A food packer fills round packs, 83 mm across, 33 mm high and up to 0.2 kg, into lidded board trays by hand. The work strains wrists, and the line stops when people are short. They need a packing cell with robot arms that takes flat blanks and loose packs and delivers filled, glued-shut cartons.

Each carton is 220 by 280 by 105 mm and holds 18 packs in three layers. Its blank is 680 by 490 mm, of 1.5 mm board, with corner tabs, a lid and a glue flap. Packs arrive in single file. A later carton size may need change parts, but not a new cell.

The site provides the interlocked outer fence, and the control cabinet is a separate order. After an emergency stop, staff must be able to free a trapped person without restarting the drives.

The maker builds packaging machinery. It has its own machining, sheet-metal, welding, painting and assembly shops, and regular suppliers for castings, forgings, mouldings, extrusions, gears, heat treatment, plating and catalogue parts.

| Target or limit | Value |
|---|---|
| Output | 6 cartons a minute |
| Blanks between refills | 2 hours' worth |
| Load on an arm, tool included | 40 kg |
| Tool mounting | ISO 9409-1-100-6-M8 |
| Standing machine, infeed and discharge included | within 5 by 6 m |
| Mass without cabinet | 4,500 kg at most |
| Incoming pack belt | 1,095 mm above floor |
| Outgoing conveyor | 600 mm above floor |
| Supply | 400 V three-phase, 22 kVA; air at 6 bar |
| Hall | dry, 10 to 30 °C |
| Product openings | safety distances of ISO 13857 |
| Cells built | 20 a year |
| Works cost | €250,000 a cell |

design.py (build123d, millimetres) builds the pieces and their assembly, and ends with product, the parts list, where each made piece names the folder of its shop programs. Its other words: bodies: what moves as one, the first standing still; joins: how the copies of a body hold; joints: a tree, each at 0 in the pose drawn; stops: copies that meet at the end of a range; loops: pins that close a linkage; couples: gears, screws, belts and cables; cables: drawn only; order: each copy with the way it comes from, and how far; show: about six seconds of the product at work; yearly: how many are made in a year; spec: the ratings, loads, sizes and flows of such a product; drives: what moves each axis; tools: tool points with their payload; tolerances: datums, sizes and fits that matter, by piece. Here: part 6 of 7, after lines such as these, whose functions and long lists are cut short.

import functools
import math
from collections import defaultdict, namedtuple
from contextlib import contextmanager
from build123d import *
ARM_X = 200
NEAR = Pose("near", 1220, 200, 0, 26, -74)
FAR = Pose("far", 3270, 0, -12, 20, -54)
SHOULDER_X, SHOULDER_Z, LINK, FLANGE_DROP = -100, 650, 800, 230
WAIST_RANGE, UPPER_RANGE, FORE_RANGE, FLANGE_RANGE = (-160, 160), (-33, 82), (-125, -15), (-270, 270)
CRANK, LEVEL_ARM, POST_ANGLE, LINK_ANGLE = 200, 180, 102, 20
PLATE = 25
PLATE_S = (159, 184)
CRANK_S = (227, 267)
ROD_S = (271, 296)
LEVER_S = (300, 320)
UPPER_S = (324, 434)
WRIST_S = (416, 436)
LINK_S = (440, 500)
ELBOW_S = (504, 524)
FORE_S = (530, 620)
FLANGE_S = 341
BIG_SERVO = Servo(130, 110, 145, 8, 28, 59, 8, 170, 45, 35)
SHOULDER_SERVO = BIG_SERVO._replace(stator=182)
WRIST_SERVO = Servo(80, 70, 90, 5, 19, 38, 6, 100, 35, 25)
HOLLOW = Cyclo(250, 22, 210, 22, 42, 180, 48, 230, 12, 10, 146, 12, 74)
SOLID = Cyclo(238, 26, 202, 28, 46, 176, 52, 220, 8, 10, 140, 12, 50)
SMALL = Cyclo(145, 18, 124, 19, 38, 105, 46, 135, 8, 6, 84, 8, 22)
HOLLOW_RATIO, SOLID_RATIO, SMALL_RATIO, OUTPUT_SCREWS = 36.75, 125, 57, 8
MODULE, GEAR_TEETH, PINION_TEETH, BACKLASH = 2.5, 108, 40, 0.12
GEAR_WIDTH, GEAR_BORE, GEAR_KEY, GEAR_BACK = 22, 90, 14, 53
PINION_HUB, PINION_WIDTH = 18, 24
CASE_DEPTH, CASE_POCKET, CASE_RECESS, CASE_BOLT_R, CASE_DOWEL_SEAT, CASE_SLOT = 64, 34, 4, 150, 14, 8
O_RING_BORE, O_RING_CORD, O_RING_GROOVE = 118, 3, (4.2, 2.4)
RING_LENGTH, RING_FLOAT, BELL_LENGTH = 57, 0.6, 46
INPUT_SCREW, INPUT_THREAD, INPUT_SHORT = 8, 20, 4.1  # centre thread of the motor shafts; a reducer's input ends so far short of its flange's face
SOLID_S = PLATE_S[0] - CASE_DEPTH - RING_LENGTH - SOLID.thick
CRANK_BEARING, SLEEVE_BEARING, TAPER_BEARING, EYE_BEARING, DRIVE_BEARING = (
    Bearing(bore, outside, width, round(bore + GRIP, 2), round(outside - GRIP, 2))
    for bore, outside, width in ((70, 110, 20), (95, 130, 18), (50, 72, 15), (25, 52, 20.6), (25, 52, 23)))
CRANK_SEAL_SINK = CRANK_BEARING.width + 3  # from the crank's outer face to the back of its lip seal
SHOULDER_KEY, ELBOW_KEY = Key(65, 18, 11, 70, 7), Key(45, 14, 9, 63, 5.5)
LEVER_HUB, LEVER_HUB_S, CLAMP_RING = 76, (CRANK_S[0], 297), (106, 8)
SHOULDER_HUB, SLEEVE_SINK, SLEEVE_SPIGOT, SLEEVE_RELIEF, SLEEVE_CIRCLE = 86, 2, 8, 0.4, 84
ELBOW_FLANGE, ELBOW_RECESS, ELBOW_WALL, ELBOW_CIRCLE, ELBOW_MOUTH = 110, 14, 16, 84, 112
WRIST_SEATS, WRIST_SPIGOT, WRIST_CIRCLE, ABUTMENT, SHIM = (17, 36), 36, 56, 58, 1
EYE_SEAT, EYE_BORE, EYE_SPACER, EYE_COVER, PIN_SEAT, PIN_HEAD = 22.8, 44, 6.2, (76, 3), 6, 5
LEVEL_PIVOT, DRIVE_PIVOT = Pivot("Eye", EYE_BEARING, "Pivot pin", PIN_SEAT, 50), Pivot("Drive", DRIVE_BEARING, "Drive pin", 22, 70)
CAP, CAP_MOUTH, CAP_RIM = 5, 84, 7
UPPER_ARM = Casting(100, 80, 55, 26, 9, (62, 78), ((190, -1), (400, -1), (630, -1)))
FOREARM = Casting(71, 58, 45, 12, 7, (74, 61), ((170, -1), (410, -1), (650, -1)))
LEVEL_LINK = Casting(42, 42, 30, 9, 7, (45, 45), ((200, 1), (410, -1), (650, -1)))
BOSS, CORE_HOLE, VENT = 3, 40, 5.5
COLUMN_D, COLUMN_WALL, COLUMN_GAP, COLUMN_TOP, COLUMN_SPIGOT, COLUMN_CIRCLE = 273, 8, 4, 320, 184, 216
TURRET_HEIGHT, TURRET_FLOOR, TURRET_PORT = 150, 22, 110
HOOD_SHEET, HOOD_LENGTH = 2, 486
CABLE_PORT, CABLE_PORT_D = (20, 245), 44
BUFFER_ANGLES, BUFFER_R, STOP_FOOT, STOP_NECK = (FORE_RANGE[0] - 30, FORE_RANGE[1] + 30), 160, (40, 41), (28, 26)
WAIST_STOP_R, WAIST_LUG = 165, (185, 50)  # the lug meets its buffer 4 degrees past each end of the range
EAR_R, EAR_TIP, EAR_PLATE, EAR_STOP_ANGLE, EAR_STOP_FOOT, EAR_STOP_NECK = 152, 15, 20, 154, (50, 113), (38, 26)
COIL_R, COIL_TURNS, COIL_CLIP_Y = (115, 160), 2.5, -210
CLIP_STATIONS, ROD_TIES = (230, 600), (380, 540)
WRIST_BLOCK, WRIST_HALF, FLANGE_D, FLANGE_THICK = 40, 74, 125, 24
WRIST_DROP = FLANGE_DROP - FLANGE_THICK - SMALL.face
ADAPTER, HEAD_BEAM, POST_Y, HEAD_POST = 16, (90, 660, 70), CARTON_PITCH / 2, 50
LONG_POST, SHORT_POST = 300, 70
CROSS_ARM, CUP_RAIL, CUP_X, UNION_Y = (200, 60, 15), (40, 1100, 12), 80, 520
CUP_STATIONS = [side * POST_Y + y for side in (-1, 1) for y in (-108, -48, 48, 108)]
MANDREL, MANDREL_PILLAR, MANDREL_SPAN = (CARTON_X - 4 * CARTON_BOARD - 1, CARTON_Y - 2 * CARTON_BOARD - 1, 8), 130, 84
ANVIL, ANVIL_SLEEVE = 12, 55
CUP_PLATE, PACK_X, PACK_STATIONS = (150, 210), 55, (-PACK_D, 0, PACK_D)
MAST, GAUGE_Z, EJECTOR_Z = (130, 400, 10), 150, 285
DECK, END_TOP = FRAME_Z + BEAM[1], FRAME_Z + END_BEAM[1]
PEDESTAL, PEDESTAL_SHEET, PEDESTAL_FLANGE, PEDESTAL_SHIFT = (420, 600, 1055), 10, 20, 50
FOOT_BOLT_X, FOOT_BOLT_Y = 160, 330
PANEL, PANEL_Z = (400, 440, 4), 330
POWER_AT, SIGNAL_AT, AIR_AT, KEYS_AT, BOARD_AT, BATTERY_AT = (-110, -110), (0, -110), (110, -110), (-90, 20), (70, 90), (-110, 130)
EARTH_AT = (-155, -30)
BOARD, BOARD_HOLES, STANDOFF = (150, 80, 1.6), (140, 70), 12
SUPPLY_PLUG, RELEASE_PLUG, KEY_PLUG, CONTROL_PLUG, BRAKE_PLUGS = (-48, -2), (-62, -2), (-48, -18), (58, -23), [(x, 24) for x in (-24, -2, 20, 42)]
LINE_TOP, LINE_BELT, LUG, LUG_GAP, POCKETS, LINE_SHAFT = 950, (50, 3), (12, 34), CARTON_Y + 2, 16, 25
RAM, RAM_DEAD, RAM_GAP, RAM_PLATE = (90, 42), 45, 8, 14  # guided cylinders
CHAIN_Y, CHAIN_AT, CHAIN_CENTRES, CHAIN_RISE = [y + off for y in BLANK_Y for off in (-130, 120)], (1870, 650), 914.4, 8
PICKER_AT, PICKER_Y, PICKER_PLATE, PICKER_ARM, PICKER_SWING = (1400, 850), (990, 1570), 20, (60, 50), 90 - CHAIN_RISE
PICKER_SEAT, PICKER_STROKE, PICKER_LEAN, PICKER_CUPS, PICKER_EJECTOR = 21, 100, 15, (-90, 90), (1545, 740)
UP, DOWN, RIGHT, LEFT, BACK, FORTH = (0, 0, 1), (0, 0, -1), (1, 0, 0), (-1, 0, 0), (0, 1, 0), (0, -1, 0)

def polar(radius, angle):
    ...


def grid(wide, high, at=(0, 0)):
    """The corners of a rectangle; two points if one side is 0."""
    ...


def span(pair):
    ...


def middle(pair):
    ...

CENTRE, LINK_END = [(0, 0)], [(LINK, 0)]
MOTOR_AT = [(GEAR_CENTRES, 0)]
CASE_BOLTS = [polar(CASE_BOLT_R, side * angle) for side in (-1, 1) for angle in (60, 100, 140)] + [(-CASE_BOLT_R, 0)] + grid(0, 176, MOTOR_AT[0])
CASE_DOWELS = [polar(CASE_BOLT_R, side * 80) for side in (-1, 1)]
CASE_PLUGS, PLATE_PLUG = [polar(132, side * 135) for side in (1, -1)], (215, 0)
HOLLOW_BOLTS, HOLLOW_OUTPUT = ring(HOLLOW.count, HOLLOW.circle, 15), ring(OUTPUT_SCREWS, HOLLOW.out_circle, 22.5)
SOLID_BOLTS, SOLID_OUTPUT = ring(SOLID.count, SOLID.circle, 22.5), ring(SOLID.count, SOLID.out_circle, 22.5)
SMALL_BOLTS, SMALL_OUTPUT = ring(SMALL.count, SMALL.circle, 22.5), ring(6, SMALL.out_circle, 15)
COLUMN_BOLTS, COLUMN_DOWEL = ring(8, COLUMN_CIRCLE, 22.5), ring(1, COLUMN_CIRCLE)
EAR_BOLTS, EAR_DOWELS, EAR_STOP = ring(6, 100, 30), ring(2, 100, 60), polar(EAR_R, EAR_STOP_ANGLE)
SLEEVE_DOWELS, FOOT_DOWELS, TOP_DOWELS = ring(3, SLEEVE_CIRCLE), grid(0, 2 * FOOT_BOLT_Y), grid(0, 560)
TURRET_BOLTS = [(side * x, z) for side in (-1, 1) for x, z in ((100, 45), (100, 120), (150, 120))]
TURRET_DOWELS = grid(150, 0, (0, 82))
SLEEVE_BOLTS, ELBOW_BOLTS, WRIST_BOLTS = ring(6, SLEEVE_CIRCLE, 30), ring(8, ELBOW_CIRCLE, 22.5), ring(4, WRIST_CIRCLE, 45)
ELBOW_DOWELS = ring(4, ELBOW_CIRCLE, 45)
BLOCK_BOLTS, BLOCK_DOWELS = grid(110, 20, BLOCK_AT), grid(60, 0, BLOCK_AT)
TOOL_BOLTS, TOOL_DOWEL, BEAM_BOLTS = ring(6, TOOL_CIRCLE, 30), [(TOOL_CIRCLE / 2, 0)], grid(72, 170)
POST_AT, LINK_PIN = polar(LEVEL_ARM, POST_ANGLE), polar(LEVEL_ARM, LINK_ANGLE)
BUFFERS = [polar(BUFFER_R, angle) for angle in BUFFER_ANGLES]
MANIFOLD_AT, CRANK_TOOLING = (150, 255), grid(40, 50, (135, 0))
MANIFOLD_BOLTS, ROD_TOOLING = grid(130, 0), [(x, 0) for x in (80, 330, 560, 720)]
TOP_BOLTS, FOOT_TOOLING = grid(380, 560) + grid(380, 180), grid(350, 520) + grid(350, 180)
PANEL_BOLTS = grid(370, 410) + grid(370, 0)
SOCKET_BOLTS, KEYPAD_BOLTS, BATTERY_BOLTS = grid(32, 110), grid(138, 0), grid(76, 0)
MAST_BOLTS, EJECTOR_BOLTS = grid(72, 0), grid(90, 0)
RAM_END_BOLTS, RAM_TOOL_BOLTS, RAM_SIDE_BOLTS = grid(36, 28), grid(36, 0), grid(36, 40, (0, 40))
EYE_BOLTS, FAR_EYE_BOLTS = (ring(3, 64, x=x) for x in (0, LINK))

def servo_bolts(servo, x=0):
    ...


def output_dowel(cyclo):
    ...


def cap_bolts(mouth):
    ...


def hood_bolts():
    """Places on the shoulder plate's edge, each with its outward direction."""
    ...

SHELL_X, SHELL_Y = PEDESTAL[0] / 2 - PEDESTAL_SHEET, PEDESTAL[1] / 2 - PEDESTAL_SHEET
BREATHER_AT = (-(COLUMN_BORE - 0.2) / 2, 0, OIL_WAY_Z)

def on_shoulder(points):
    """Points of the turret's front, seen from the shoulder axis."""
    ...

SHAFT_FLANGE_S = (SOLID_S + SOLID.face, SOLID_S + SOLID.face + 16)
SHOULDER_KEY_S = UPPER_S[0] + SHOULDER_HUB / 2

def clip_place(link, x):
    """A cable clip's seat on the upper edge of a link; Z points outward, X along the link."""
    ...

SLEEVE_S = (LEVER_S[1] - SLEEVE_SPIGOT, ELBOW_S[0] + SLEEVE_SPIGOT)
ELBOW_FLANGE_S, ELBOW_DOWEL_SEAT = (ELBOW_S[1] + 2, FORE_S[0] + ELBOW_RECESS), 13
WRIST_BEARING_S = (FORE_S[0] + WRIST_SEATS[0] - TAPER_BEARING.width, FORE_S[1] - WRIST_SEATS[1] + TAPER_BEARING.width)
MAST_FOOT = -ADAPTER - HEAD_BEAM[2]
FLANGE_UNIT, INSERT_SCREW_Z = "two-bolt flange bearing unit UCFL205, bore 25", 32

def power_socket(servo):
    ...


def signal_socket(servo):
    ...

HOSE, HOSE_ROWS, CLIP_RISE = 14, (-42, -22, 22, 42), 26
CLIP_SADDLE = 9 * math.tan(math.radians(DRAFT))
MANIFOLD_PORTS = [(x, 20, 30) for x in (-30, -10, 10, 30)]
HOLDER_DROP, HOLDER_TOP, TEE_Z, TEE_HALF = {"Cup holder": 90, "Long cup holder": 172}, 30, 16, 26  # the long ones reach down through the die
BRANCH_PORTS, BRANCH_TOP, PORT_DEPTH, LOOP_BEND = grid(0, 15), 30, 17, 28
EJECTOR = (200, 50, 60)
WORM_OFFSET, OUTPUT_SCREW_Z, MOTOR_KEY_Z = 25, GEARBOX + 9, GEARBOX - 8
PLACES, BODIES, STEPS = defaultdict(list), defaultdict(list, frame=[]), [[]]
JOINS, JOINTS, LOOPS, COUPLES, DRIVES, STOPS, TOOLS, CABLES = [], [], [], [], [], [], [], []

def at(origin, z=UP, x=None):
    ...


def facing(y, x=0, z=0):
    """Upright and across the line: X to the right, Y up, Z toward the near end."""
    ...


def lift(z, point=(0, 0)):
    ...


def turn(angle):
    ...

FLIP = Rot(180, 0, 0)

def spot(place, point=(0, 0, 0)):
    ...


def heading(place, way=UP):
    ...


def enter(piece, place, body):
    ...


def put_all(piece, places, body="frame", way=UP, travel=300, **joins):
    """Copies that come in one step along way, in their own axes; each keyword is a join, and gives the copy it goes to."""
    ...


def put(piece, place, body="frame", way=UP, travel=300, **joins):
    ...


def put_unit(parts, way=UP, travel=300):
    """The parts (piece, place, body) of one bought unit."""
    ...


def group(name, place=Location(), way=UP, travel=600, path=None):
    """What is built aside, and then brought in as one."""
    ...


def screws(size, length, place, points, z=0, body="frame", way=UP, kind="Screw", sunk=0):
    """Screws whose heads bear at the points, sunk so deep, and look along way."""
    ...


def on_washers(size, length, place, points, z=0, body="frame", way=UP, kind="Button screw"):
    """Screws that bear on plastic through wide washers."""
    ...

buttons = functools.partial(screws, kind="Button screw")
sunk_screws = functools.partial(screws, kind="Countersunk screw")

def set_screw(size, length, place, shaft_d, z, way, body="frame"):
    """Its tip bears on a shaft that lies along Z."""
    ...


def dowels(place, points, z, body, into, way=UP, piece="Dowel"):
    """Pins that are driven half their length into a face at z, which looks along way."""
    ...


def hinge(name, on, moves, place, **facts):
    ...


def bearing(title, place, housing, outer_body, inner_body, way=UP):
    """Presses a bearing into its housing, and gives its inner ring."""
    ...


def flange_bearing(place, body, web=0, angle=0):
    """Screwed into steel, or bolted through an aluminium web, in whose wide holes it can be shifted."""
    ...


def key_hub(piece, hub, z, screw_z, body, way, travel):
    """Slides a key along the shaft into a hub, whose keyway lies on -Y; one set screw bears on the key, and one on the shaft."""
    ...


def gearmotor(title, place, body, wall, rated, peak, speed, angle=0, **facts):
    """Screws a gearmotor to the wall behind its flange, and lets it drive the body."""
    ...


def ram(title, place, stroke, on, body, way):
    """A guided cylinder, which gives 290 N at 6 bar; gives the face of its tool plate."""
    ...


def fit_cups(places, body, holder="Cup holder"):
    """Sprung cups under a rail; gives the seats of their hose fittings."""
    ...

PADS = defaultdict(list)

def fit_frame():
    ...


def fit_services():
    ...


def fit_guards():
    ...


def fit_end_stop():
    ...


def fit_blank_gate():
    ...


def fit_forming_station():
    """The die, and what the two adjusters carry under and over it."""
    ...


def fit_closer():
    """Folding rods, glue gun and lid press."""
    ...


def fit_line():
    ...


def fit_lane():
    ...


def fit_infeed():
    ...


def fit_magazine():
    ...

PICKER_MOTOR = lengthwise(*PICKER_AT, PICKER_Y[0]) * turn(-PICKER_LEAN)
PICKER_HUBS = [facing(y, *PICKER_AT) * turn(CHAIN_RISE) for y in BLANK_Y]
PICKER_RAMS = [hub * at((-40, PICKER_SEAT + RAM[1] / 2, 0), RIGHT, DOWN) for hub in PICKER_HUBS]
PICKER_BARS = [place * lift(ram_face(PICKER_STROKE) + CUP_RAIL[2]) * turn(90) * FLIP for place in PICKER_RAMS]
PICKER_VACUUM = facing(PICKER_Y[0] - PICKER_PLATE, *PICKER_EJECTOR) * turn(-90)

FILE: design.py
def fit_picker():
    body, outboard = "picker", facing(PICKER_Y[1] - PICKER_PLATE, *PICKER_AT) * turn(90)
    keyed = PICKER_LEAN - CHAIN_RISE - 90
    gearmotor("Servo gearmotor", PICKER_MOTOR, body, PICKER_PLATE, 80, 200, 900, keyed, range=[-PICKER_SWING, 0])
    flange_bearing(outboard, body, angle=CHAIN_RISE)
    put("Vacuum ejector", PICKER_VACUUM, travel=100)
    screws(6, 70, PICKER_VACUUM, EJECTOR_BOLTS, EJECTOR[2])
    for k, (hub, place, bar) in enumerate(zip(PICKER_HUBS, PICKER_RAMS, PICKER_BARS), 1):
        with group(f"picker arm {k}", travel=900):
            draw = f"picker draw {k}"
            put("Picker arm", hub, body)
            face = ram("Picker cylinder", place, PICKER_STROKE, body, draw, BACK)
            screws(6, 50, place, [(x, RAM[1] / 2, z) for x, z in RAM_SIDE_BOLTS], body=body, way=BACK)
            put("Picker bar", bar, draw, DOWN)
            screws(8, 25, face, RAM_TOOL_BOLTS, CUP_RAIL[2], draw)
            tops = fit_cups([bar * Pos(0, y) * turn(-90) for y in PICKER_CUPS], draw)
            tees = put_all("Hose tee", tops, draw, travel=15)
            put("Tee plug", tops[k - 1] * at((0, -TEE_HALF, TEE_Z), FORTH), draw, travel=20, press=tees[k - 1])
    put("Picker shaft", facing(PICKER_Y[1], *PICKER_AT) * turn(CHAIN_RISE), body, travel=800)
    key_hub("Long key", PICKER_MOTOR * turn(keyed), MOTOR_KEY_Z, OUTPUT_SCREW_Z, body, 1, 70)
    set_screw(6, 8, outboard * turn(CHAIN_RISE), LINE_SHAFT, INSERT_SCREW_Z, BACK, body)
    for hub in PICKER_HUBS:
        key_hub("Long key", hub * turn(90), 0, 0, body, 1, 75)


# ---------------------------------------------------------------- Arms
class Arm:
    """The frames and bodies of one arm in its pose. From the shoulder on, Z lies along the joint axes and points outboard."""

    def __init__(self, pose):
        self.pose = pose
        self.foot = Pos(ARM_X, pose.y + PEDESTAL_SHIFT, DECK + pose.riser + PLATE)
        self.panel = self.foot * at((-SHELL_X - PEDESTAL_SHEET, 0, PEDESTAL_FLANGE + PANEL_Z), LEFT, FORTH)
        self.base = self.foot * Pos(0, -PEDESTAL_SHIFT, 2 * PEDESTAL_FLANGE + PEDESTAL[2] + PLATE)
        self.turret = self.base * turn(pose.waist)
        self.shoulder = self.turret * facing(0, SHOULDER_X, SHOULDER_Z)
        self.elbow = self.shoulder * Pos(*polar(LINK, pose.upper))
        self.wrist = self.elbow * Pos(*polar(LINK, pose.fore))
        self.upper_arm = self.shoulder * lift(middle(UPPER_S)) * turn(pose.upper)
        self.forearm = self.elbow * lift(middle(FORE_S)) * turn(pose.fore)
        self.link = self.elbow * lift(middle(LINK_S), LINK_PIN) * turn(pose.fore)
        self.housing = self.wrist * at((0, -WRIST_DROP, FLANGE_S), BACK, RIGHT)
        self.head = self.housing * lift(WRIST_DROP - FLANGE_DROP) * turn(-pose.waist)
        self.mast = self.head * facing(-HEAD_BEAM[1] / 2)
        self.motors, self.vacuum_lines = {}, []

    def __call__(self, word):
        return f"{self.pose.name} {word}"


def fit_servo(arm, axis, title, place, body, rotor_angle=0):
    rotor = arm(f"{axis} rotor")
    arm.motors[axis] = place
    hinge(rotor, body, rotor, place)
    return put_unit([(f"{title} stator", place, body), (f"{title} rotor", place * turn(rotor_angle), rotor),
                     (f"{title} brake", place, body), (f"{title} encoder", place, body)], DOWN)[:2]


def fit_geared_servo(arm, axis, title, cyclo, place, case, body):
    """A servo that is given its reducer's input gear on the bench, and goes in with it; gives servo and gear."""
    rotor = arm(f"{axis} rotor")
    with group(arm(f"{axis} motor"), place, DOWN, 300):
        servo = fit_servo(arm, axis, f"{title} servo", place, body)
        gear = put(f"{title} reducer input", case, rotor)
        sunk_screws(INPUT_SCREW, 25, case, CENTRE, cyclo.thick - INPUT_SHORT, rotor)
    return servo, gear


def servo_screws(servo, length, place, body):
    screws(servo.screw, length, place, servo_bolts(servo), -servo.flange / 10, body, DOWN)


def fit_hollow_drive(arm, axis, plate, place, output, body, moves, speed):
    """Hollow reducer, spur pair, gear case and motor, on the plate whose outer face is place."""
    # The faces of reducer and case, and the threads that open into the oil, are set in anaerobic sealant
    gear_body, rotor_body = arm(f"{axis} gear"), arm(f"{axis} rotor")
    _, carrier, tube = put_unit([("Hollow reducer case", place, body), ("Hollow reducer output", output, moves), ("Hollow reducer input", place, gear_body)])
    screws(HOLLOW.screw, 45, place, HOLLOW_BOLTS, HOLLOW.thick, body)
    dowels(output, output_dowel(HOLLOW), HOLLOW.face, moves, carrier)
    # While the gear goes on, the input stands on a sleeve anvil 98 by 76, which reaches its end face through the output's bore
    gear = put("Centre gear", place * lift(-GEAR_BACK), gear_body, DOWN, press=tube)
    put_all("Dowel", [place * lift(-PLATE - 10, point) for point in CASE_DOWELS], body, DOWN, press=plate)
    back = place * lift(-PLATE - CASE_DEPTH)
    case = put("Gear case", back, body, DOWN)
    screws(8, 80, back, CASE_BOLTS, 0, body, DOWN)
    put("Shaft seal", back * lift(CASE_RECESS), body, DOWN, press=case)
    # Gears and reducer share a bath of gear oil ISO VG 150, which covers the mesh; the lowest plug drains it, and the highest fills that of the crank
    put_all("Oil plug", [back * Pos(*point) * FLIP for point in CASE_PLUGS], body, travel=20)
    put("Oil plug", place * Pos(*PLATE_PLUG), body, travel=20)
    motor, mesh = back * Pos(*MOTOR_AT[0]), 180 / PINION_TEETH
    put("Motor O ring", motor * lift(O_RING_GROOVE[1] / 2), body, DOWN)
    with group(arm(f"{axis} motor"), motor, DOWN, 100):
        servo = fit_servo(arm, axis, "Servo", motor * turn(90), body, mesh - 90)
        seat = motor * turn(mesh) * lift(BIG_SERVO.reach - PINION_HUB - PINION_WIDTH)
        pinion = put("Pinion", seat, rotor_body)
        set_screw(6, 12, seat, BIG_SERVO.shaft, PINION_HUB / 2, LEFT, rotor_body)
    servo_screws(BIG_SERVO, 30, motor, body)
    hinge(gear_body, body, gear_body, place)
    COUPLES.append({"follows": gear_body, "drive": arm(axis), "ratio": -HOLLOW_RATIO, "between": [tube, carrier], "unit": True})
    COUPLES.append({"follows": rotor_body, "drive": gear_body, "ratio": -GEAR_TEETH / PINION_TEETH, "between": [pinion, gear]})
    DRIVES.append({"joint": arm(axis), "by": servo, "rated": 980, "peak": 2450, "speed": speed, "brake": True})


def fit_buffers(place, points, body):
    for point in points:
        post = put("Stop post", place * Pos(*point), body)
        put("Crank buffer", place * lift(STOP_FOOT[1], point), body, press=post)
    screws(16, 90, place, points, STOP_FOOT[1] + STOP_NECK[1], body)

def fit_pedestal(arm):
    for point, below in zip(FOOT_DOWELS, PADS[arm.pose.name]):
        dowels(arm.foot, [point], 0, "frame", below, piece="Base dowel")
    with group(arm("pedestal"), travel=1500):
        foot = put("Pedestal foot", arm.foot)
        shell = put("Pedestal shell", arm.foot * lift(PEDESTAL_FLANGE), weld=foot)
        back = put("Pedestal back", arm.panel * Pos(0, -PANEL_Z, -PEDESTAL_SHEET), weld=[foot, shell])
        collar = put("Pedestal collar", arm.foot * lift(PEDESTAL_FLANGE + PEDESTAL[2]), weld=[shell, back])
    screws(20, 40, arm.foot, grid(2 * FOOT_BOLT_X, 2 * FOOT_BOLT_Y), PEDESTAL_FLANGE)
    dowels(arm.base * Pos(0, PEDESTAL_SHIFT), TOP_DOWELS, -PLATE, "frame", collar, piece="Base dowel")
    with group(arm("waist drive")):
        plate = put("Top plate", arm.base * turn(90) * lift(-PLATE))
        fit_hollow_drive(arm, "waist", plate, arm.base * turn(90), arm.turret, "frame", arm("turret"), 180)
        fit_buffers(arm.base, [(0, WAIST_STOP_R)], "frame")
    screws(12, 30, arm.base * Pos(0, PEDESTAL_SHIFT), TOP_BOLTS, -13)
    outside, inside = arm.panel * lift(PANEL[2]), arm.panel
    with group(arm("connector panel"), arm.panel):
        put("Connector panel", arm.panel)
        for piece, place, bolts in (("Power socket", outside * Pos(*POWER_AT), SOCKET_BOLTS), ("Signal socket", outside * Pos(*SIGNAL_AT), SOCKET_BOLTS),
                                    ("Release keypad", outside * Pos(*KEYS_AT), KEYPAD_BOLTS), ("Encoder battery", inside * Pos(*BATTERY_AT) * FLIP, BATTERY_BOLTS)):
            put(piece, place)
            screws(4, 10, place, bolts, 5)
        buttons(6, 16, outside, [EARTH_AT])  # earth stud, on bare metal
        put("Earth nut", inside * Pos(*EARTH_AT) * FLIP)
        put("Air inlet", outside * Pos(*AIR_AT))
        put("Lock nut", inside * Pos(*AIR_AT) * FLIP)
        board = inside * Pos(*BOARD_AT) * FLIP
        put_all("Board pillar", [board * Pos(*point) for point in grid(*BOARD_HOLES)])
        put("Brake board", board * lift(STANDOFF))
        screws(3, 8, board, grid(*BOARD_HOLES), STANDOFF + BOARD[2])
    buttons(6, 12, outside, PANEL_BOLTS)


def fit_column(arm):
    body, output, top = arm("turret"), arm.turret * lift(HOLLOW.face), arm.turret * lift(COLUMN_TOP)
    with group(arm("column")):
        tube = put("Column tube", arm.turret * lift(COLUMN_GAP), body)
        foot = put("Column foot", output, body, DOWN, weld=tube)
        head = put("Column head", top, body, weld=tube)
        put("Waist lug", arm.turret * turn(-90) * lift(STOP_FOOT[1] + 1), body, RIGHT, weld=tube)
        dowels(top, COLUMN_DOWEL, 0, body, head)
        put("Cable tube", output * lift(PLATE), body, travel=500, press=foot)
    screws(12, 45, output, HOLLOW_OUTPUT, PLATE, body)
    # The waist's oil is pumped in from below until it shows at this port; 70 ml are drawn off again, and it stands in the upper main bearing
    put("Breather plug", output * at(BREATHER_AT, LEFT), body, travel=30)
    turret = put("Turret", top, body)
    screws(12, 45, top, COLUMN_BOLTS, TURRET_FLOOR, body)
    put_all("Dowel", [arm.shoulder * lift(PLATE_S[0] - 12, point) for point in on_shoulder(TURRET_DOWELS)], body, press=turret)
    hinge(arm("waist"), "frame", body, output, range=[limit - arm.pose.waist for limit in WAIST_RANGE])


def fit_shoulder(arm):
    """Both shoulder drives on their plate; gives the shaft that carries the upper arm."""
    turret, upper, crank_body, rotor = arm("turret"), arm("upper arm"), arm("crank"), arm("shoulder rotor")
    face, case = arm.shoulder * lift(PLATE_S[1]), arm.shoulder * lift(SOLID_S)
    swung, motor = arm.shoulder * turn(arm.pose.upper), case * lift(-BELL_LENGTH)
    with group(arm("shoulder drives"), arm.shoulder, path=[(0, 0, 20), (0, 700, 0)]):
        plate = put("Shoulder plate", arm.shoulder * lift(PLATE_S[0]), turret)
        put("Level post", face * Pos(*POST_AT), turret)
        screws(12, 40, face, [POST_AT], -PLATE, turret, DOWN)
        fit_buffers(face, BUFFERS, turret)
        post = put("Shoulder stop post", face * Pos(*EAR_STOP), turret)
        put("Shoulder buffer", face * lift(EAR_STOP_FOOT[1], EAR_STOP), turret, press=post)
        screws(20, 160, face, [EAR_STOP], EAR_STOP_FOOT[1] + EAR_STOP_NECK[1], turret)
        put("Port grommet", face * Pos(*CABLE_PORT), turret, press=plate)
        fit_hollow_drive(arm, "elbow crank", plate, face, face * turn(arm.pose.fore), turret, crank_body, 200)
        put("Reducer ring", case * lift(SOLID.thick), turret, DOWN)
        with group(arm("shoulder reducer"), case, DOWN, 500):
            _, carrier = put_unit([("Shoulder reducer case", case, turret), ("Shoulder reducer output", swung * lift(SOLID_S), upper)])
            dowels(swung, output_dowel(SOLID), SHAFT_FLANGE_S[0], upper, carrier)
            shaft = put("Shoulder shaft", swung, upper)
            screws(12, 35, swung, SOLID_OUTPUT, SHAFT_FLANGE_S[1], upper)
        put("Motor bell", motor, turret, DOWN)
        screws(10, 150, motor, SOLID_BOLTS, 0, turret, DOWN)
        put("Motor O ring", motor * lift(O_RING_GROOVE[1] / 2), turret, DOWN)
        servo, gear = fit_geared_servo(arm, "shoulder", "Shoulder", SOLID, motor * turn(90), case * turn(90), turret)
        servo_screws(SHOULDER_SERVO, 25, motor, turret)
    screws(12, 40, face, on_shoulder(TURRET_BOLTS), 0, turret)
    hub = arm.shoulder * turn(arm.pose.fore) * lift(CRANK_S[0])
    crank = put("Crank", hub, crank_body)
    screws(12, 40, hub, HOLLOW_OUTPUT, span(CRANK_S) - 13, crank_body)
    # The seal closes the oil bath round the shoulder shaft; it goes on over a fitting sleeve, open side first
    put("Shaft seal", hub * lift(span(CRANK_S) - CRANK_SEAL_SINK) * FLIP, crank_body, DOWN, press=crank)
    JOINS.append([bearing("Crank bearing", arm.shoulder * lift(CRANK_S[1] - CRANK_BEARING.width), crank, crank_body, upper), shaft, "press"])
    manifold = put("Air manifold", face * Pos(*MANIFOLD_AT), turret)
    if arm.pose is NEAR:
        put_all("Port plug", [face * Pos(*MANIFOLD_AT) * at(port, BACK) for port in MANIFOLD_PORTS[1:]], turret, travel=20, press=manifold)
    screws(8, 25, face * Pos(*MANIFOLD_AT), MANIFOLD_BOLTS, 10, turret)
    put("Shoulder spacer", swung * lift(CRANK_S[1]), upper)
    put("Shoulder key", swung * at((SHOULDER_KEY.shaft / 2 - SHOULDER_KEY.sunk, 0, SHOULDER_KEY_S), RIGHT, UP), upper, travel=40, press=shaft)
    hinge(arm("shoulder"), turret, upper, case, range=[limit - arm.pose.upper for limit in UPPER_RANGE])
    hinge(arm("elbow crank"), turret, crank_body, face, range=[limit - arm.pose.fore for limit in FORE_RANGE])
    COUPLES.append({"follows": rotor, "drive": arm("shoulder"), "ratio": SOLID_RATIO, "between": [gear, carrier], "unit": True})
    DRIVES.append({"joint": arm("shoulder"), "by": servo, "rated": 1590, "peak": 3900, "speed": 200, "brake": True})
    return shaft


def fit_clip(place, body):
    put("Hose clip", place, body, travel=60)
    screws(5, 45, place, CENTRE, CLIP_RISE + 12, body)


def fit_casting(piece, link, place, body, clips):
    casting = put(piece, place, body)
    for x, side in link.plugs:
        put("Core plug", place * at((x, 0, side * (link.half - BOSS)), (0, 0, side)), body, press=casting)
    for x in CLIP_STATIONS if clips else ():
        fit_clip(place * clip_place(link, x), body)
    return casting


def fit_cap(piece, mouth, place, body):
    put(piece, place, body)
    sunk_screws(4, 12, place, cap_bolts(mouth), CAP, body)


def fit_upper_arm(arm, shoulder_shaft):
    """The upper arm with the elbow's sleeve, shaft and levers."""
    upper, level, fore = arm("upper arm"), arm("elbow plate"), arm("forearm")
    sleeve_place, swung = arm.elbow * turn(LINK_ANGLE), arm.elbow * turn(arm.pose.fore)
    with group(arm("upper arm"), arm.shoulder, travel=300):
        casting = fit_casting("Upper arm", UPPER_ARM, arm.upper_arm, upper, arm.pose is FAR)
        boss = arm.upper_arm * lift(-UPPER_ARM.half)
        dowels(boss, EAR_DOWELS, 0, upper, casting, DOWN)
        put("Shoulder stop plate", boss * lift(-EAR_PLATE), upper, DOWN)
        screws(10, 25, boss, EAR_BOLTS, 11 - EAR_PLATE, upper, DOWN)
        rings = [bearing("Sleeve bearing", arm.elbow * lift(s), casting, upper, level, way)
                 for s, way in ((UPPER_S[1] - SLEEVE_SINK - SLEEVE_BEARING.width, UP), (UPPER_S[0] + SLEEVE_SINK, DOWN))]
        sleeve = put("Elbow sleeve", sleeve_place, level, press=rings)
        rings = [bearing("Taper bearing", arm.elbow * lift(s), sleeve, level, fore, way) for s, way in ((SLEEVE_S[1] - TAPER_BEARING.width, UP), (SLEEVE_S[0], DOWN))]
        put("Sleeve spacer", arm.elbow * lift(LEVER_S[1]), level, DOWN)
        for piece, place in (("Elbow plate", sleeve_place * lift(ELBOW_S[0])), ("Level lever", arm.elbow * turn(POST_ANGLE) * lift(LEVER_S[1]) * FLIP)):
            dowels(place, SLEEVE_DOWELS, SLEEVE_SPIGOT, level, sleeve)
            put(piece, place, level)
            screws(5, 16, place, SLEEVE_BOLTS, span(ELBOW_S) - 6, level)
        shaft = put("Elbow shaft", swung, fore, travel=400, press=rings)
        put_all("Elbow dowel", [swung * lift(ELBOW_FLANGE_S[1] - ELBOW_DOWEL_SEAT, point) for point in ELBOW_DOWELS], fore, travel=30, press=shaft)
        put("Elbow spacer", swung * lift(LEVER_HUB_S[1]), fore, DOWN)
        put("Elbow key", swung * at((ELBOW_KEY.shaft / 2 - ELBOW_KEY.sunk, 0, middle(LEVER_HUB_S)), RIGHT, UP), fore, travel=40, press=shaft)
        put("Drive lever", swung * lift(CRANK_S[0]), fore, DOWN, press=shaft)
        put("Shaft washer", swung * lift(CRANK_S[0]) * FLIP, fore)
        screws(12, 30, swung, CENTRE, CRANK_S[0] - 6, fore, DOWN)
    JOINS.append([casting, shoulder_shaft, "press"])  # shrunk on warm over its key, as are the drive lever and the centre gears
    hub = arm.shoulder * lift(UPPER_S[0] + SHOULDER_HUB)
    put("Shoulder washer", hub, upper)
    screws(12, 30, hub, CENTRE, 8, upper)
    fit_cap("Hub cap", CAP_MOUTH, arm.upper_arm * lift(UPPER_ARM.half), upper)
    # The controller also keeps forearm and upper arm 20 to 160 degrees apart, off the rods' dead centres; each range is listed alone
    hinge(arm("elbow"), upper, fore, arm.elbow * lift(middle(UPPER_S)))
    hinge(level, upper, level, arm.elbow * lift(middle(UPPER_S)))


def fit_wrist(arm):
    """The level wrist with the flange's drive; gives its shaft."""
    wrist, head, rotor = arm("wrist"), arm("head"), arm("flange rotor")
    case, output, motor = arm.housing * FLIP, arm.housing * turn(-arm.pose.waist) * FLIP, arm.housing * lift(WRIST_BLOCK) * FLIP
    plate = put("Wrist plate", arm.wrist * lift(WRIST_S[0]), wrist)
    shaft = put("Wrist shaft", arm.wrist, wrist)
    screws(8, 35, arm.wrist, WRIST_BOLTS, WRIST_S[0], wrist, DOWN)
    put_all("Dowel", [arm.wrist * lift(WRIST_S[0] - 10, point) for point in BLOCK_DOWELS], wrist, DOWN, press=plate)
    put("Wrist housing", arm.housing, wrist, BACK)
    screws(8, 35, arm.wrist, BLOCK_BOLTS, WRIST_S[1], wrist)
    face = output * lift(SMALL.face)
    with group(arm("wrist reducer"), case, travel=300):
        _, carrier = put_unit([("Wrist reducer case", case, wrist), ("Wrist reducer output", output, head)])
        dowels(face, output_dowel(SMALL), 0, head, carrier)
    screws(SMALL.screw, 30, case, SMALL_BOLTS, SMALL.thick, wrist)
    servo, gear = fit_geared_servo(arm, "flange", "Wrist", SMALL, motor, case, wrist)
    servo_screws(WRIST_SERVO, 20, motor, wrist)
    fit_clip(arm.housing * at((WRIST_HALF + CLIP_SADDLE, 0, WRIST_BLOCK - 10), RIGHT, UP), wrist)
    flange = put("Tool flange", face, head)
    screws(SMALL.out_screw, 25, face, SMALL_OUTPUT, FLANGE_THICK - 9, head)
    put("Tool dowel", face * lift(FLANGE_THICK - 13, TOOL_DOWEL[0]), head, press=flange)
    hinge(arm("flange"), wrist, head, arm.housing, range=[limit + arm.pose.waist for limit in FLANGE_RANGE])
    COUPLES.append({"follows": rotor, "drive": arm("flange"), "ratio": -SMALL_RATIO, "between": [gear, carrier], "unit": True})
    DRIVES.append({"joint": arm("flange"), "by": servo, "rated": 105, "peak": 210, "speed": 350, "brake": True})
    return shaft


def fit_forearm(arm):
    fore, wrist = arm("forearm"), arm("wrist")
    with group(arm("forearm"), arm.elbow, travel=200):
        casting = fit_casting("Forearm", FOREARM, arm.forearm, fore, arm.pose is FAR)
        rings = [bearing("Taper bearing", arm.wrist * lift(s), casting, fore, wrist, way)
                 for s, way in ((WRIST_BEARING_S[1] - TAPER_BEARING.width, UP), (WRIST_BEARING_S[0], DOWN))]
        with group(arm("wrist"), arm.wrist, DOWN, 200):
            shaft = fit_wrist(arm)
        JOINS.extend([inner, shaft, "press"] for inner in rings)
        put("Shim pack", arm.wrist * lift(WRIST_BEARING_S[1] - SHIM), wrist)
        put("Shaft washer", arm.wrist * lift(WRIST_BEARING_S[1]), wrist)
        screws(12, 30, arm.wrist, CENTRE, WRIST_BEARING_S[1] + 6, wrist)
        fit_cap("Hub cap", CAP_MOUTH, arm.forearm * Pos(LINK, 0, FOREARM.half), fore)
    wall = arm.forearm * lift(ELBOW_RECESS + ELBOW_WALL - FOREARM.half)
    put("Elbow clamp ring", wall, fore, travel=span(FORE_S))
    screws(10, 40, wall, ELBOW_BOLTS, CLAMP_RING[1], fore, sunk=span(FORE_S))
    fit_cap("Elbow cap", ELBOW_MOUTH, arm.forearm * lift(FOREARM.half), fore)
    hinge(wrist, fore, wrist, arm.wrist * lift(middle(FORE_S)))


def fit_rod(name, place, ends, way, build, pivot=LEVEL_PIVOT):
    """A rod with a bearing in each eye. ends: for each eye, the face of its lever with Z toward the rod, and that lever's body."""
    width = pivot.bearing.width
    with group(name, place, way, 200):
        rod, rings = build(), []
        for face, body, side in ends:
            rings.append(bearing(f"{pivot.title} bearing", face * lift(EYE_SPACER), rod, name, body, side))
            mouth = EYE_SPACER + (max(EYE_SEAT, width) if side is UP else width - EYE_SEAT)
            cover = at(spot(face, (0, 0, mouth)), heading(face, side), heading(place, RIGHT))
            put(f"{pivot.title} cover", cover, name)
            sunk_screws(4, 12, cover, EYE_BOLTS, EYE_COVER[1], name)
            put("Pivot spacer", face, body, DOWN)
    for inner, (face, body, _) in zip(rings, ends):
        put(pivot.pin, face, body, travel=pivot.seat + 34, press=inner)
        screws(12, pivot.screw, face, CENTRE, EYE_SPACER + width + PIN_HEAD, body)
    (first, parent, _), (second, closes, _) = ends
    eye = lift(EYE_SPACER + width / 2)
    hinge(name, parent, name, first * eye)
    LOOPS.append({"between": [name, closes], "at": spot(second * eye), "axis": heading(second)})
    return rod


def fit_linkage(arm):
    throw = polar(CRANK, arm.pose.fore)
    for word, point, way, ends in (
            ("drive rod", throw, FORTH, [(arm.shoulder * lift(CRANK_S[1], throw), arm("crank"), UP), (arm.elbow * lift(CRANK_S[1], throw), arm("forearm"), UP)]),
            ("level rod", POST_AT, BACK, [(arm.shoulder * lift(CRANK_S[1], POST_AT), arm("turret"), UP),
                                          (arm.elbow * lift(LEVER_S[0], POST_AT) * FLIP, arm("elbow plate"), DOWN)])):
        place = arm.shoulder * lift(ROD_S[0], point) * turn(arm.pose.upper)
        rod = fit_rod(arm(word), place, ends, way, functools.partial(put, "Coupling rod", place, arm(word)), DRIVE_PIVOT if point is throw else LEVEL_PIVOT)
    for x in ROD_TIES:
        tie = enter("Cable tie", place * at((x, 0, 0), RIGHT, BACK), arm("level rod"))
        STEPS[-1].append({"put": [tie], "in_place": "tied"})
        JOINS.append([tie, rod, "tie"])
    ends = [(arm.elbow * lift(ELBOW_S[0], LINK_PIN) * FLIP, arm("elbow plate"), DOWN), (arm.wrist * lift(WRIST_S[1], LINK_PIN), arm("wrist"), DOWN)]
    fit_rod(arm("level link"), arm.link, ends, BACK, functools.partial(fit_casting, "Level link", LEVEL_LINK, arm.link, arm("level link"), arm.pose is NEAR))


def rail_level(pose):
    """The underside of the cup rails or plates, from the tool flange."""
    return MAST_FOOT - (LONG_POST + CROSS_ARM[2] if pose is NEAR else SHORT_POST) - CUP_RAIL[2]


def end_vacuum_line(arm, fittings, last):
    """fittings: their places from the ejector on. The last one's free port is plugged."""
    arm.vacuum_lines.append(fittings)
    put("Tee plug", fittings[-1] * lift(BRANCH_TOP, BRANCH_PORTS[1]), arm("head"), travel=14, press=last)


def fit_formers(arm, rails, posts):
    """The near head's cups, and for each carton an anvil and a mandrel, from which their lips stand out by 3."""
    head, feet, anvil = arm("head"), grid(MANDREL_SPAN, 2 * POST_Y), CUP_RAIL[2] - MANDREL_PILLAR - ANVIL
    put_all("Cross arm", [rails * lift(CUP_RAIL[2], point) for point in posts], head, DOWN)
    screws(10, 35, rails, posts, CUP_RAIL[2], head, DOWN)
    put_all("Cup rail", [rails * Pos(x, 0) for x in (-CUP_X, CUP_X)], head, DOWN)
    screws(8, 25, rails, grid(2 * CUP_X, 2 * POST_Y), 0, head, DOWN)
    put_all("Mandrel pillar", [rails * lift(CUP_RAIL[2], point) * FLIP for point in feet], head)
    put_all("Anvil plate", [rails * lift(anvil, point) for point in posts], head, DOWN)
    for x in (-CUP_X, CUP_X):
        tops = fit_cups([rails * Pos(x, y) for y in CUP_STATIONS], head, "Long cup holder")
        first, last = (rails * Pos(x, y, CUP_RAIL[2]) for y in (-UNION_Y, UNION_Y))
        line = [place * turn(90 * (-1) ** k) for k, place in enumerate((first, *tops, last))]
        put_all("Hose branch", line[1:-1], head, travel=15)
        end_vacuum_line(arm, line, put_all("Hose union", [line[0], line[-1]], head, travel=15)[1])
    level = anvil - ANVIL_SLEEVE - MANDREL[2]
    put_all("Anvil sleeve", [rails * lift(anvil, point) * FLIP for point in feet], head)
    put_all("Mandrel plate", [rails * lift(level, point) for point in posts], head, DOWN)
    sunk_screws(8, 90, rails, feet, level, head, DOWN)


def fit_loaders(arm, plates, posts):
    """The far head's cups: a layer of six packs for each carton."""
    head = arm("head")
    put_all("Cup plate", [plates * Pos(*point) for point in posts], head, DOWN)
    screws(10, 30, plates, posts, 0, head, DOWN)
    for x in (-PACK_X, PACK_X):
        tops = fit_cups([plates * Pos(x, y + station) for _, y in posts for station in PACK_STATIONS], head)
        line = [place * turn(180) for place in tops[::-1]]
        end_vacuum_line(arm, line, put_all("Hose branch", line, head, travel=15)[-1])


def fit_head(arm):
    head, place, level = arm("head"), arm.head, rail_level(arm.pose)
    posts = grid(0, 2 * POST_Y)
    post, length, fit_tools = ("Long head post", LONG_POST, fit_formers) if arm.pose is NEAR else ("Short head post", SHORT_POST, fit_loaders)
    put("Head adapter", place, head, DOWN, 100)
    screws(8, 25, place, TOOL_BOLTS, 9 - ADAPTER, head, DOWN, sunk=ADAPTER)
    with group(arm("vacuum head"), place, path=[(0, 0, -15), (0, -1800, 0)] if arm.pose is NEAR else [(450, 0, 0), (0, 0, 1800)]):
        put("Head beam" if arm.pose is NEAR else "Dark head beam", place * facing(0, 0, MAST_FOOT + HEAD_BEAM[2] / 2), head)
        put_all(post, [place * lift(MAST_FOOT - length, point) for point in posts], head, DOWN)
        screws(10, 90, place, posts, -ADAPTER, head)
        fit_tools(arm, place * lift(level), posts)
        fit_clip(place * at((-HEAD_BEAM[0] / 2 - CLIP_SADDLE, COIL_CLIP_Y, MAST_FOOT + HEAD_BEAM[2] / 2), LEFT, BACK), head)
        bumper = arm.mast * Pos(0, MAST_FOOT + HEAD_BEAM[2] / 2, MAST[2])
        put("Valve mast", arm.mast, head)
        put("Beam bumper", bumper, head)
        on_washers(8, 50, bumper, MAST_BOLTS, 25, head, kind="Screw")
        put("Vacuum gauge", arm.mast * Pos(0, GAUGE_Z, MAST[2]), head)
        put("Vacuum ejector", arm.mast * Pos(0, EJECTOR_Z, MAST[2]), head)
        screws(6, 70, arm.mast * Pos(0, EJECTOR_Z, MAST[2]), EJECTOR_BOLTS, EJECTOR[2], head)
    screws(8, 80, place, BEAM_BOLTS, MAST_FOOT, head, DOWN, sunk=130)
    TOOLS.append({"on": f"Tool flange-{len(PLACES['Tool flange'])}", "at": spot(place), "payload_kg": 40})


def fit_hood(arm):
    body, place = arm("turret"), arm.shoulder * lift(PLATE_S[1] - HOOD_LENGTH)
    with group(arm("hood"), place, path=[(0, 0, -110), (-20, 0, 0), (0, 600, 0)]):
        hood = put("Hood", place, body)
        put("Hood end", place * lift(HOOD_SHEET), body, DOWN, weld=hood)
    for point, outward in hood_bolts():
        buttons(5, 10, arm.shoulder * lift(PLATE_S[0]), [tuple(point + outward * HOOD_SHEET)], body=body, way=outward)


def fit_arm(arm):
    fit_pedestal(arm)
    fit_column(arm)
    fit_upper_arm(arm, fit_shoulder(arm))
    fit_forearm(arm)
    fit_linkage(arm)
    fit_head(arm)
    fit_hood(arm)


ARMS = [Arm(NEAR), Arm(FAR)]
fit_frame()
fit_end_stop()
fit_magazine()
fit_picker()
fit_blank_gate()
fit_lane()
fit_line()
fit_closer()
fit_forming_station()
fit_infeed()
for each in ARMS:
    fit_arm(each)
fit_services()
fit_guards()


BLACK_LEAD, GREY_LEAD, PALE_LEAD, AIR_HOSE = "black rubber", "#77797f rubber", "#d9cba4 rubber", "#f0b04a rubber"
EARTH_LEAD, LOOP_TUBE = "#9cc92a plastic", "#d9822b rubber"


def via(body, place, point, way):
    return [[body, spot(place, point), heading(place, Vector(way).normalized())]]


def bent(body, place, corners, radius):
    """The points of a run that goes straight from corner to corner, and round each with the radius."""
    corners = [Vector(corner) for corner in corners]
    ways = [(b - a).normalized() for a, b in zip(corners, corners[1:])]
    points = via(body, place, corners[0], ways[0])
    for corner, come, go in zip(corners[1:], ways, ways[1:]):
        reach = radius * math.tan(math.radians(come.get_angle(go)) / 2)
        points += via(body, place, corner - come * reach, come) + via(body, place, corner + go * reach, go)
    return points + via(body, place, corners[-1], ways[-1])


def seen(place, source, point):
    """A point of source, in the coordinates of place."""
    return (place.inverse() * source * Pos(*point)).position


def lay(d, finish, points):
    CABLES.append({"d": d, "finish": finish, "through": points})


def from_panel(arm, socket, k):
    """Corners from lead k's pins behind a socket to its place under the waist's cable tube."""
    start = seen(arm.base, arm.panel, (socket[0], socket[1] + (0 if socket is AIR_AT else 9 * k - 32), PANEL[2] - (20 if socket is AIR_AT else 22)))
    x, y = polar(19, 45 * k)
    return [start, start + Vector(70, 0, 0), Vector(x, y, start.Z + 130)]


def through_waist(arm, socket, k, corners):
    """Lead k from the connector panel, up the hollow waist with room to twist, and on to corners in the hood."""
    below = from_panel(arm, socket, k)
    x, y, _ = below[-1]
    above = [seen(arm.shoulder, arm.turret, (x, y, z)) for z in (COLUMN_TOP - 80, COLUMN_TOP + 70)]
    return bent("frame", arm.base, below + [(x, y, -250)], 60) + bent(arm("turret"), arm.shoulder, above + corners, 42)


def riser(k, top):
    """Lead k's way up between the two shoulder motors."""
    return [Vector(91, -130, -60 - 18 * k), Vector(91, top, -60 - 18 * k)]


def wire_pedestal(arm):
    motor = arm.motors["waist"]
    power, signal = (seen(arm.base, motor, socket(BIG_SERVO)) for socket in (power_socket, signal_socket))
    lay(12, BLACK_LEAD, bent("frame", arm.base, from_panel(arm, POWER_AT, 7)[:2] + [power - Vector(0, 0, 400), power], 60))
    lay(8, GREY_LEAD, bent("frame", arm.base, from_panel(arm, SIGNAL_AT, 0)[:2] + [signal - Vector(70, 0, 400), signal - Vector(70, 0, 0), signal], 40))
    pin = (POWER_AT[0] - 12, POWER_AT[1] + 40)
    lay(5, EARTH_LEAD, bent("frame", arm.panel, [(*pin, PANEL[2] - 22), (*pin, -50), (*EARTH_AT, -50), (*EARTH_AT, PANEL[2] - 16)], 18))
    board = arm.panel * Pos(*BOARD_AT) * FLIP * lift(STANDOFF + BOARD[2])
    pins = [(SIGNAL_AT[0] + 11, SIGNAL_AT[1] + 10 * k - 35, PANEL[2] - 22) for k in range(8)]
    ends = [*zip((SUPPLY_PLUG, RELEASE_PLUG, CONTROL_PLUG, *BRAKE_PLUGS), pins), (KEY_PLUG, (*KEYS_AT, PANEL[2] - 14))]
    for start, end in [(seen(arm.panel, board, (*plug, 0)), Vector(end)) for plug, end in ends] + [(Vector(*BATTERY_AT, -22), Vector(pins[-1]))]:
        lay(4, GREY_LEAD, bent("frame", arm.panel, [start, (start.X, start.Y, -62), (end.X, end.Y, -62), end], 22))


def wire_shoulder(arm):
    for axis, servo, k, behind in (("shoulder", SHOULDER_SERVO, 0, 46), ("elbow crank", BIG_SERVO, 2, 110)):
        power, signal = (seen(arm.shoulder, arm.motors[axis], socket(servo)) for socket in (power_socket, signal_socket))
        turn_at = power - Vector(0, 0, behind)
        lay(12, BLACK_LEAD, through_waist(arm, POWER_AT, k, riser(k, 185) + [(power.X, 185, turn_at.Z), turn_at, power]))
        lay(8, GREY_LEAD, through_waist(arm, SIGNAL_AT, k + 1, riser(k + 1, 150) + [(signal.X, 150, signal.Z), signal]))


def shoulder_loop(arm, row):
    """Slack that hangs between the cable port and the levelling rod, for the shoulder's whole range."""
    turret, s = arm("turret"), 240 + 10 * row
    return via(turret, arm.shoulder, (55, 180, s), (0.5, -0.9, 0)) + via(turret, arm.shoulder, (125, 130, s), RIGHT) + via(turret, arm.shoulder, (185, 190, s), (0.2, 1, 0))


def along_level_rod(arm, row):
    """Tied to the inner side of the levelling rod, up to 220 short of its far pin."""
    rod, y = arm.shoulder * Pos(*POST_AT) * turn(arm.pose.upper), 11 * row - 16
    return bent(arm("level rod"), rod, [(330, y, ROD_S[0] - 7), (LINK - 220, y, ROD_S[0] - 7)], 0)


def down_level_link(arm, row):
    """Over the elbow, and through the clips of the levelling link."""
    z, y = HOSE_ROWS[row], LEVEL_LINK.root + CLIP_RISE
    return (via(arm("elbow plate"), arm.elbow, (POST_AT[0], POST_AT[1] + 11 * row - 16, 238), (1, 0.3, 0))
            + via(arm("elbow plate"), arm.elbow, (LINK_PIN[0] + 11 * row, LINK_PIN[1] + 40, 370), (0.7, -0.6, 0.4))
            + bent(arm("level link"), arm.link, [(CLIP_STATIONS[0] - 25, y, z), (CLIP_STATIONS[1] + 15, y, z)], 0)
            + via(arm("wrist"), arm.wrist, (LINK_PIN[0] + 50 + 11 * row, LINK_PIN[1] + 50, 390), (-0.3, -0.3, -0.9)))


def hanging_loop(arm, row):
    """A free loop from the levelling rod down to the wrist."""
    out = 24 * row
    return (via(arm("elbow plate"), arm.elbow, (POST_AT[0], POST_AT[1] - 60 + 11 * row, 205), (1, -0.1, 0))
            + via(arm("elbow plate"), arm.elbow, (220, 30 + out, 205), RIGHT) + via(arm("elbow plate"), arm.elbow, (345 + out, -95, 205), FORTH)
            + via(arm("wrist"), arm.wrist, (out - 70, 220, 240), (0.3, -0.9, 0.3)))


def to_wrist(arm, socket, k, row):
    x, y = Vector(CABLE_PORT).X + polar(11, 120 * row)[0], CABLE_PORT[1] + polar(11, 120 * row)[1]
    inside = through_waist(arm, socket, k, riser(k, y) + [(x, y, 60), (x, y, PLATE_S[1] + 6)])
    return inside + shoulder_loop(arm, row) + along_level_rod(arm, row) + (down_level_link if arm.pose is NEAR else hanging_loop)(arm, row)


def to_ejector(arm, k):
    """Down through place k of the wrist's clip, round the flange in a coil that winds in and out with it, and along the beam to the ejector."""
    row, face = (*HOSE_ROWS, 62)[k], WRIST_DROP - FLANGE_DROP  # a fifth line is tied beside the clips
    x, level, last = WRIST_HALF + CLIP_RISE, 8 + 11 * k, round(8 * COIL_TURNS)
    points = bent(arm("wrist"), arm.housing, [(x, row, WRIST_BLOCK + 5), (x, row, WRIST_BLOCK - 22)], 0)
    for n in range(1 if row < 0 else 2, last + 1):
        body, place = (arm("wrist"), arm.housing * lift(face)) if n < last / 2 else (arm("head"), arm.head)
        points += via(body, place, (*polar(COIL_R[0] + span(COIL_R) * n / last, 45 * n), level), polar(1, 45 * n + 90))
    x, y, z = -HEAD_BEAM[0] / 2 - CLIP_RISE, -HEAD_BEAM[1] / 2 - MAST[2] - 52 + 11 * k, MAST_FOOT + HEAD_BEAM[2] / 2 + row
    return points + bent(arm("head"), arm.head, [(x, COIL_CLIP_Y + 15, z), (x, y, z), (x, y, EJECTOR_Z - EJECTOR[1] / 2)], 60)


def wire_wrist(arm):
    wrist = arm("wrist")
    power, signal = (seen(arm.wrist, arm.motors["flange"], socket(WRIST_SERVO)) for socket in (power_socket, signal_socket))
    lay(9, BLACK_LEAD, to_wrist(arm, POWER_AT, 4, 0) + via(wrist, arm.wrist, power + Vector(0, 30, 0), FORTH) + via(wrist, arm.wrist, power, FORTH))
    side = via(wrist, arm.wrist, signal + Vector(70, 60, -20), FORTH) if arm.pose is FAR else []
    lay(8, GREY_LEAD if side else BLACK_LEAD, to_wrist(arm, SIGNAL_AT, 5, 1) + side + via(wrist, arm.wrist, signal, LEFT))
    lay(7, PALE_LEAD if side else BLACK_LEAD, to_wrist(arm, SIGNAL_AT, 7, 2) + to_ejector(arm, 4 if side else 2))

def pipe_arm(arm):
    manifold, wrist = arm.shoulder * lift(PLATE_S[1], MANIFOLD_AT), arm("wrist")
    lay(10, AIR_HOSE, through_waist(arm, AIR_AT, 6, riser(6, MANIFOLD_AT[1]) + [(*MANIFOLD_AT, 60), (*MANIFOLD_AT, PLATE_S[1])]))
    if arm.pose is NEAR:
        port = Vector(MANIFOLD_PORTS[0])
        start = via(arm("turret"), manifold, port, BACK)
        for point, way in (((-42, 60, 22), (-1, 0, 0.4)), ((-84, 15, 46), FORTH), ((-30, -45, 50), RIGHT)):  # one turn of slack for the shoulder's range
            start += via(arm("turret"), manifold, port + Vector(point), way)
        lay(10, BLACK_LEAD, start + along_level_rod(arm, 3) + down_level_link(arm, 3) + to_ejector(arm, 3))
    for k, (z, finish) in enumerate(zip(HOSE_ROWS, (AIR_HOSE, BLACK_LEAD) * 2) if arm.pose is FAR else ()):
        port = Vector(MANIFOLD_PORTS[3 - k])
        points = via(arm("turret"), manifold, port, BACK) + via(arm("turret"), manifold, port + Vector(-60, 55, 80), (-0.7, 0, 0.7))
        points += via(arm("upper arm"), arm.upper_arm, (70, 200, z), FORTH)
        for body, place, link in ((arm("upper arm"), arm.upper_arm, UPPER_ARM), (arm("forearm"), arm.forearm, FOREARM)):
            points += bent(body, place * clip_place(link, 0), [(CLIP_STATIONS[0] - 70, -z, CLIP_RISE), (CLIP_STATIONS[1] + 15, -z, CLIP_RISE)], 0)
            if link is UPPER_ARM:
                points += via(arm("elbow plate"), arm.elbow, (0, 125, FORE_S[0] + 20 + z), (0.8, -0.2, 0.45))
        points += via(wrist, arm.wrist, (125, 0, 540 + z), (0, -1, -0.4)) + via(wrist, arm.wrist, (145 + 11 * k, -55, middle(WRIST_S)), DOWN)
        lay(10, finish, points + to_ejector(arm, k))
    back, beside = -HEAD_BEAM[1] / 2, 15 - EJECTOR[0] / 2
    lay(4, BLACK_LEAD, bent(arm("head"), arm.head, [(0, back, GAUGE_Z), (0, back + 20, GAUGE_Z), (beside, back + 20, GAUGE_Z), (beside, back - 40, GAUGE_Z),
                                                    (beside, back - 40, EJECTOR_Z - EJECTOR[1] / 2)], 14))
    for side, fittings in zip((-1, 1), arm.vacuum_lines):
        inlets, outlets = ([seen(arm.head, place, (*port, BRANCH_TOP - PORT_DEPTH)) for place in fittings] for port in BRANCH_PORTS)
        out, inlet, rise = side * (EJECTOR[0] / 2 + 30), inlets[0], PORT_DEPTH + LOOP_BEND + 4
        above = Vector(inlet.X, inlet.Y, inlet.Z + rise)
        run = [(out, back - 40, above.Z + 200)] if arm.pose is NEAR else [(out, back - 40, above.Z), (out, inlet.Y, above.Z)]
        lay(8, BLACK_LEAD, bent(arm("head"), arm.head, [(side * EJECTOR[0] / 2, back - 40, EJECTOR_Z), (out, back - 40, EJECTOR_Z), *run, above, inlet], LOOP_BEND))
        for start, end in zip(outlets, inlets[1:]):  # a loop of tube from each fitting to the next
            top = max(start.Z, end.Z) + rise
            lay(8, LOOP_TUBE if arm.pose is NEAR else BLACK_LEAD, bent(arm("head"), arm.head, [start, (start.X, start.Y, top), (end.X, end.Y, top), end], LOOP_BEND))
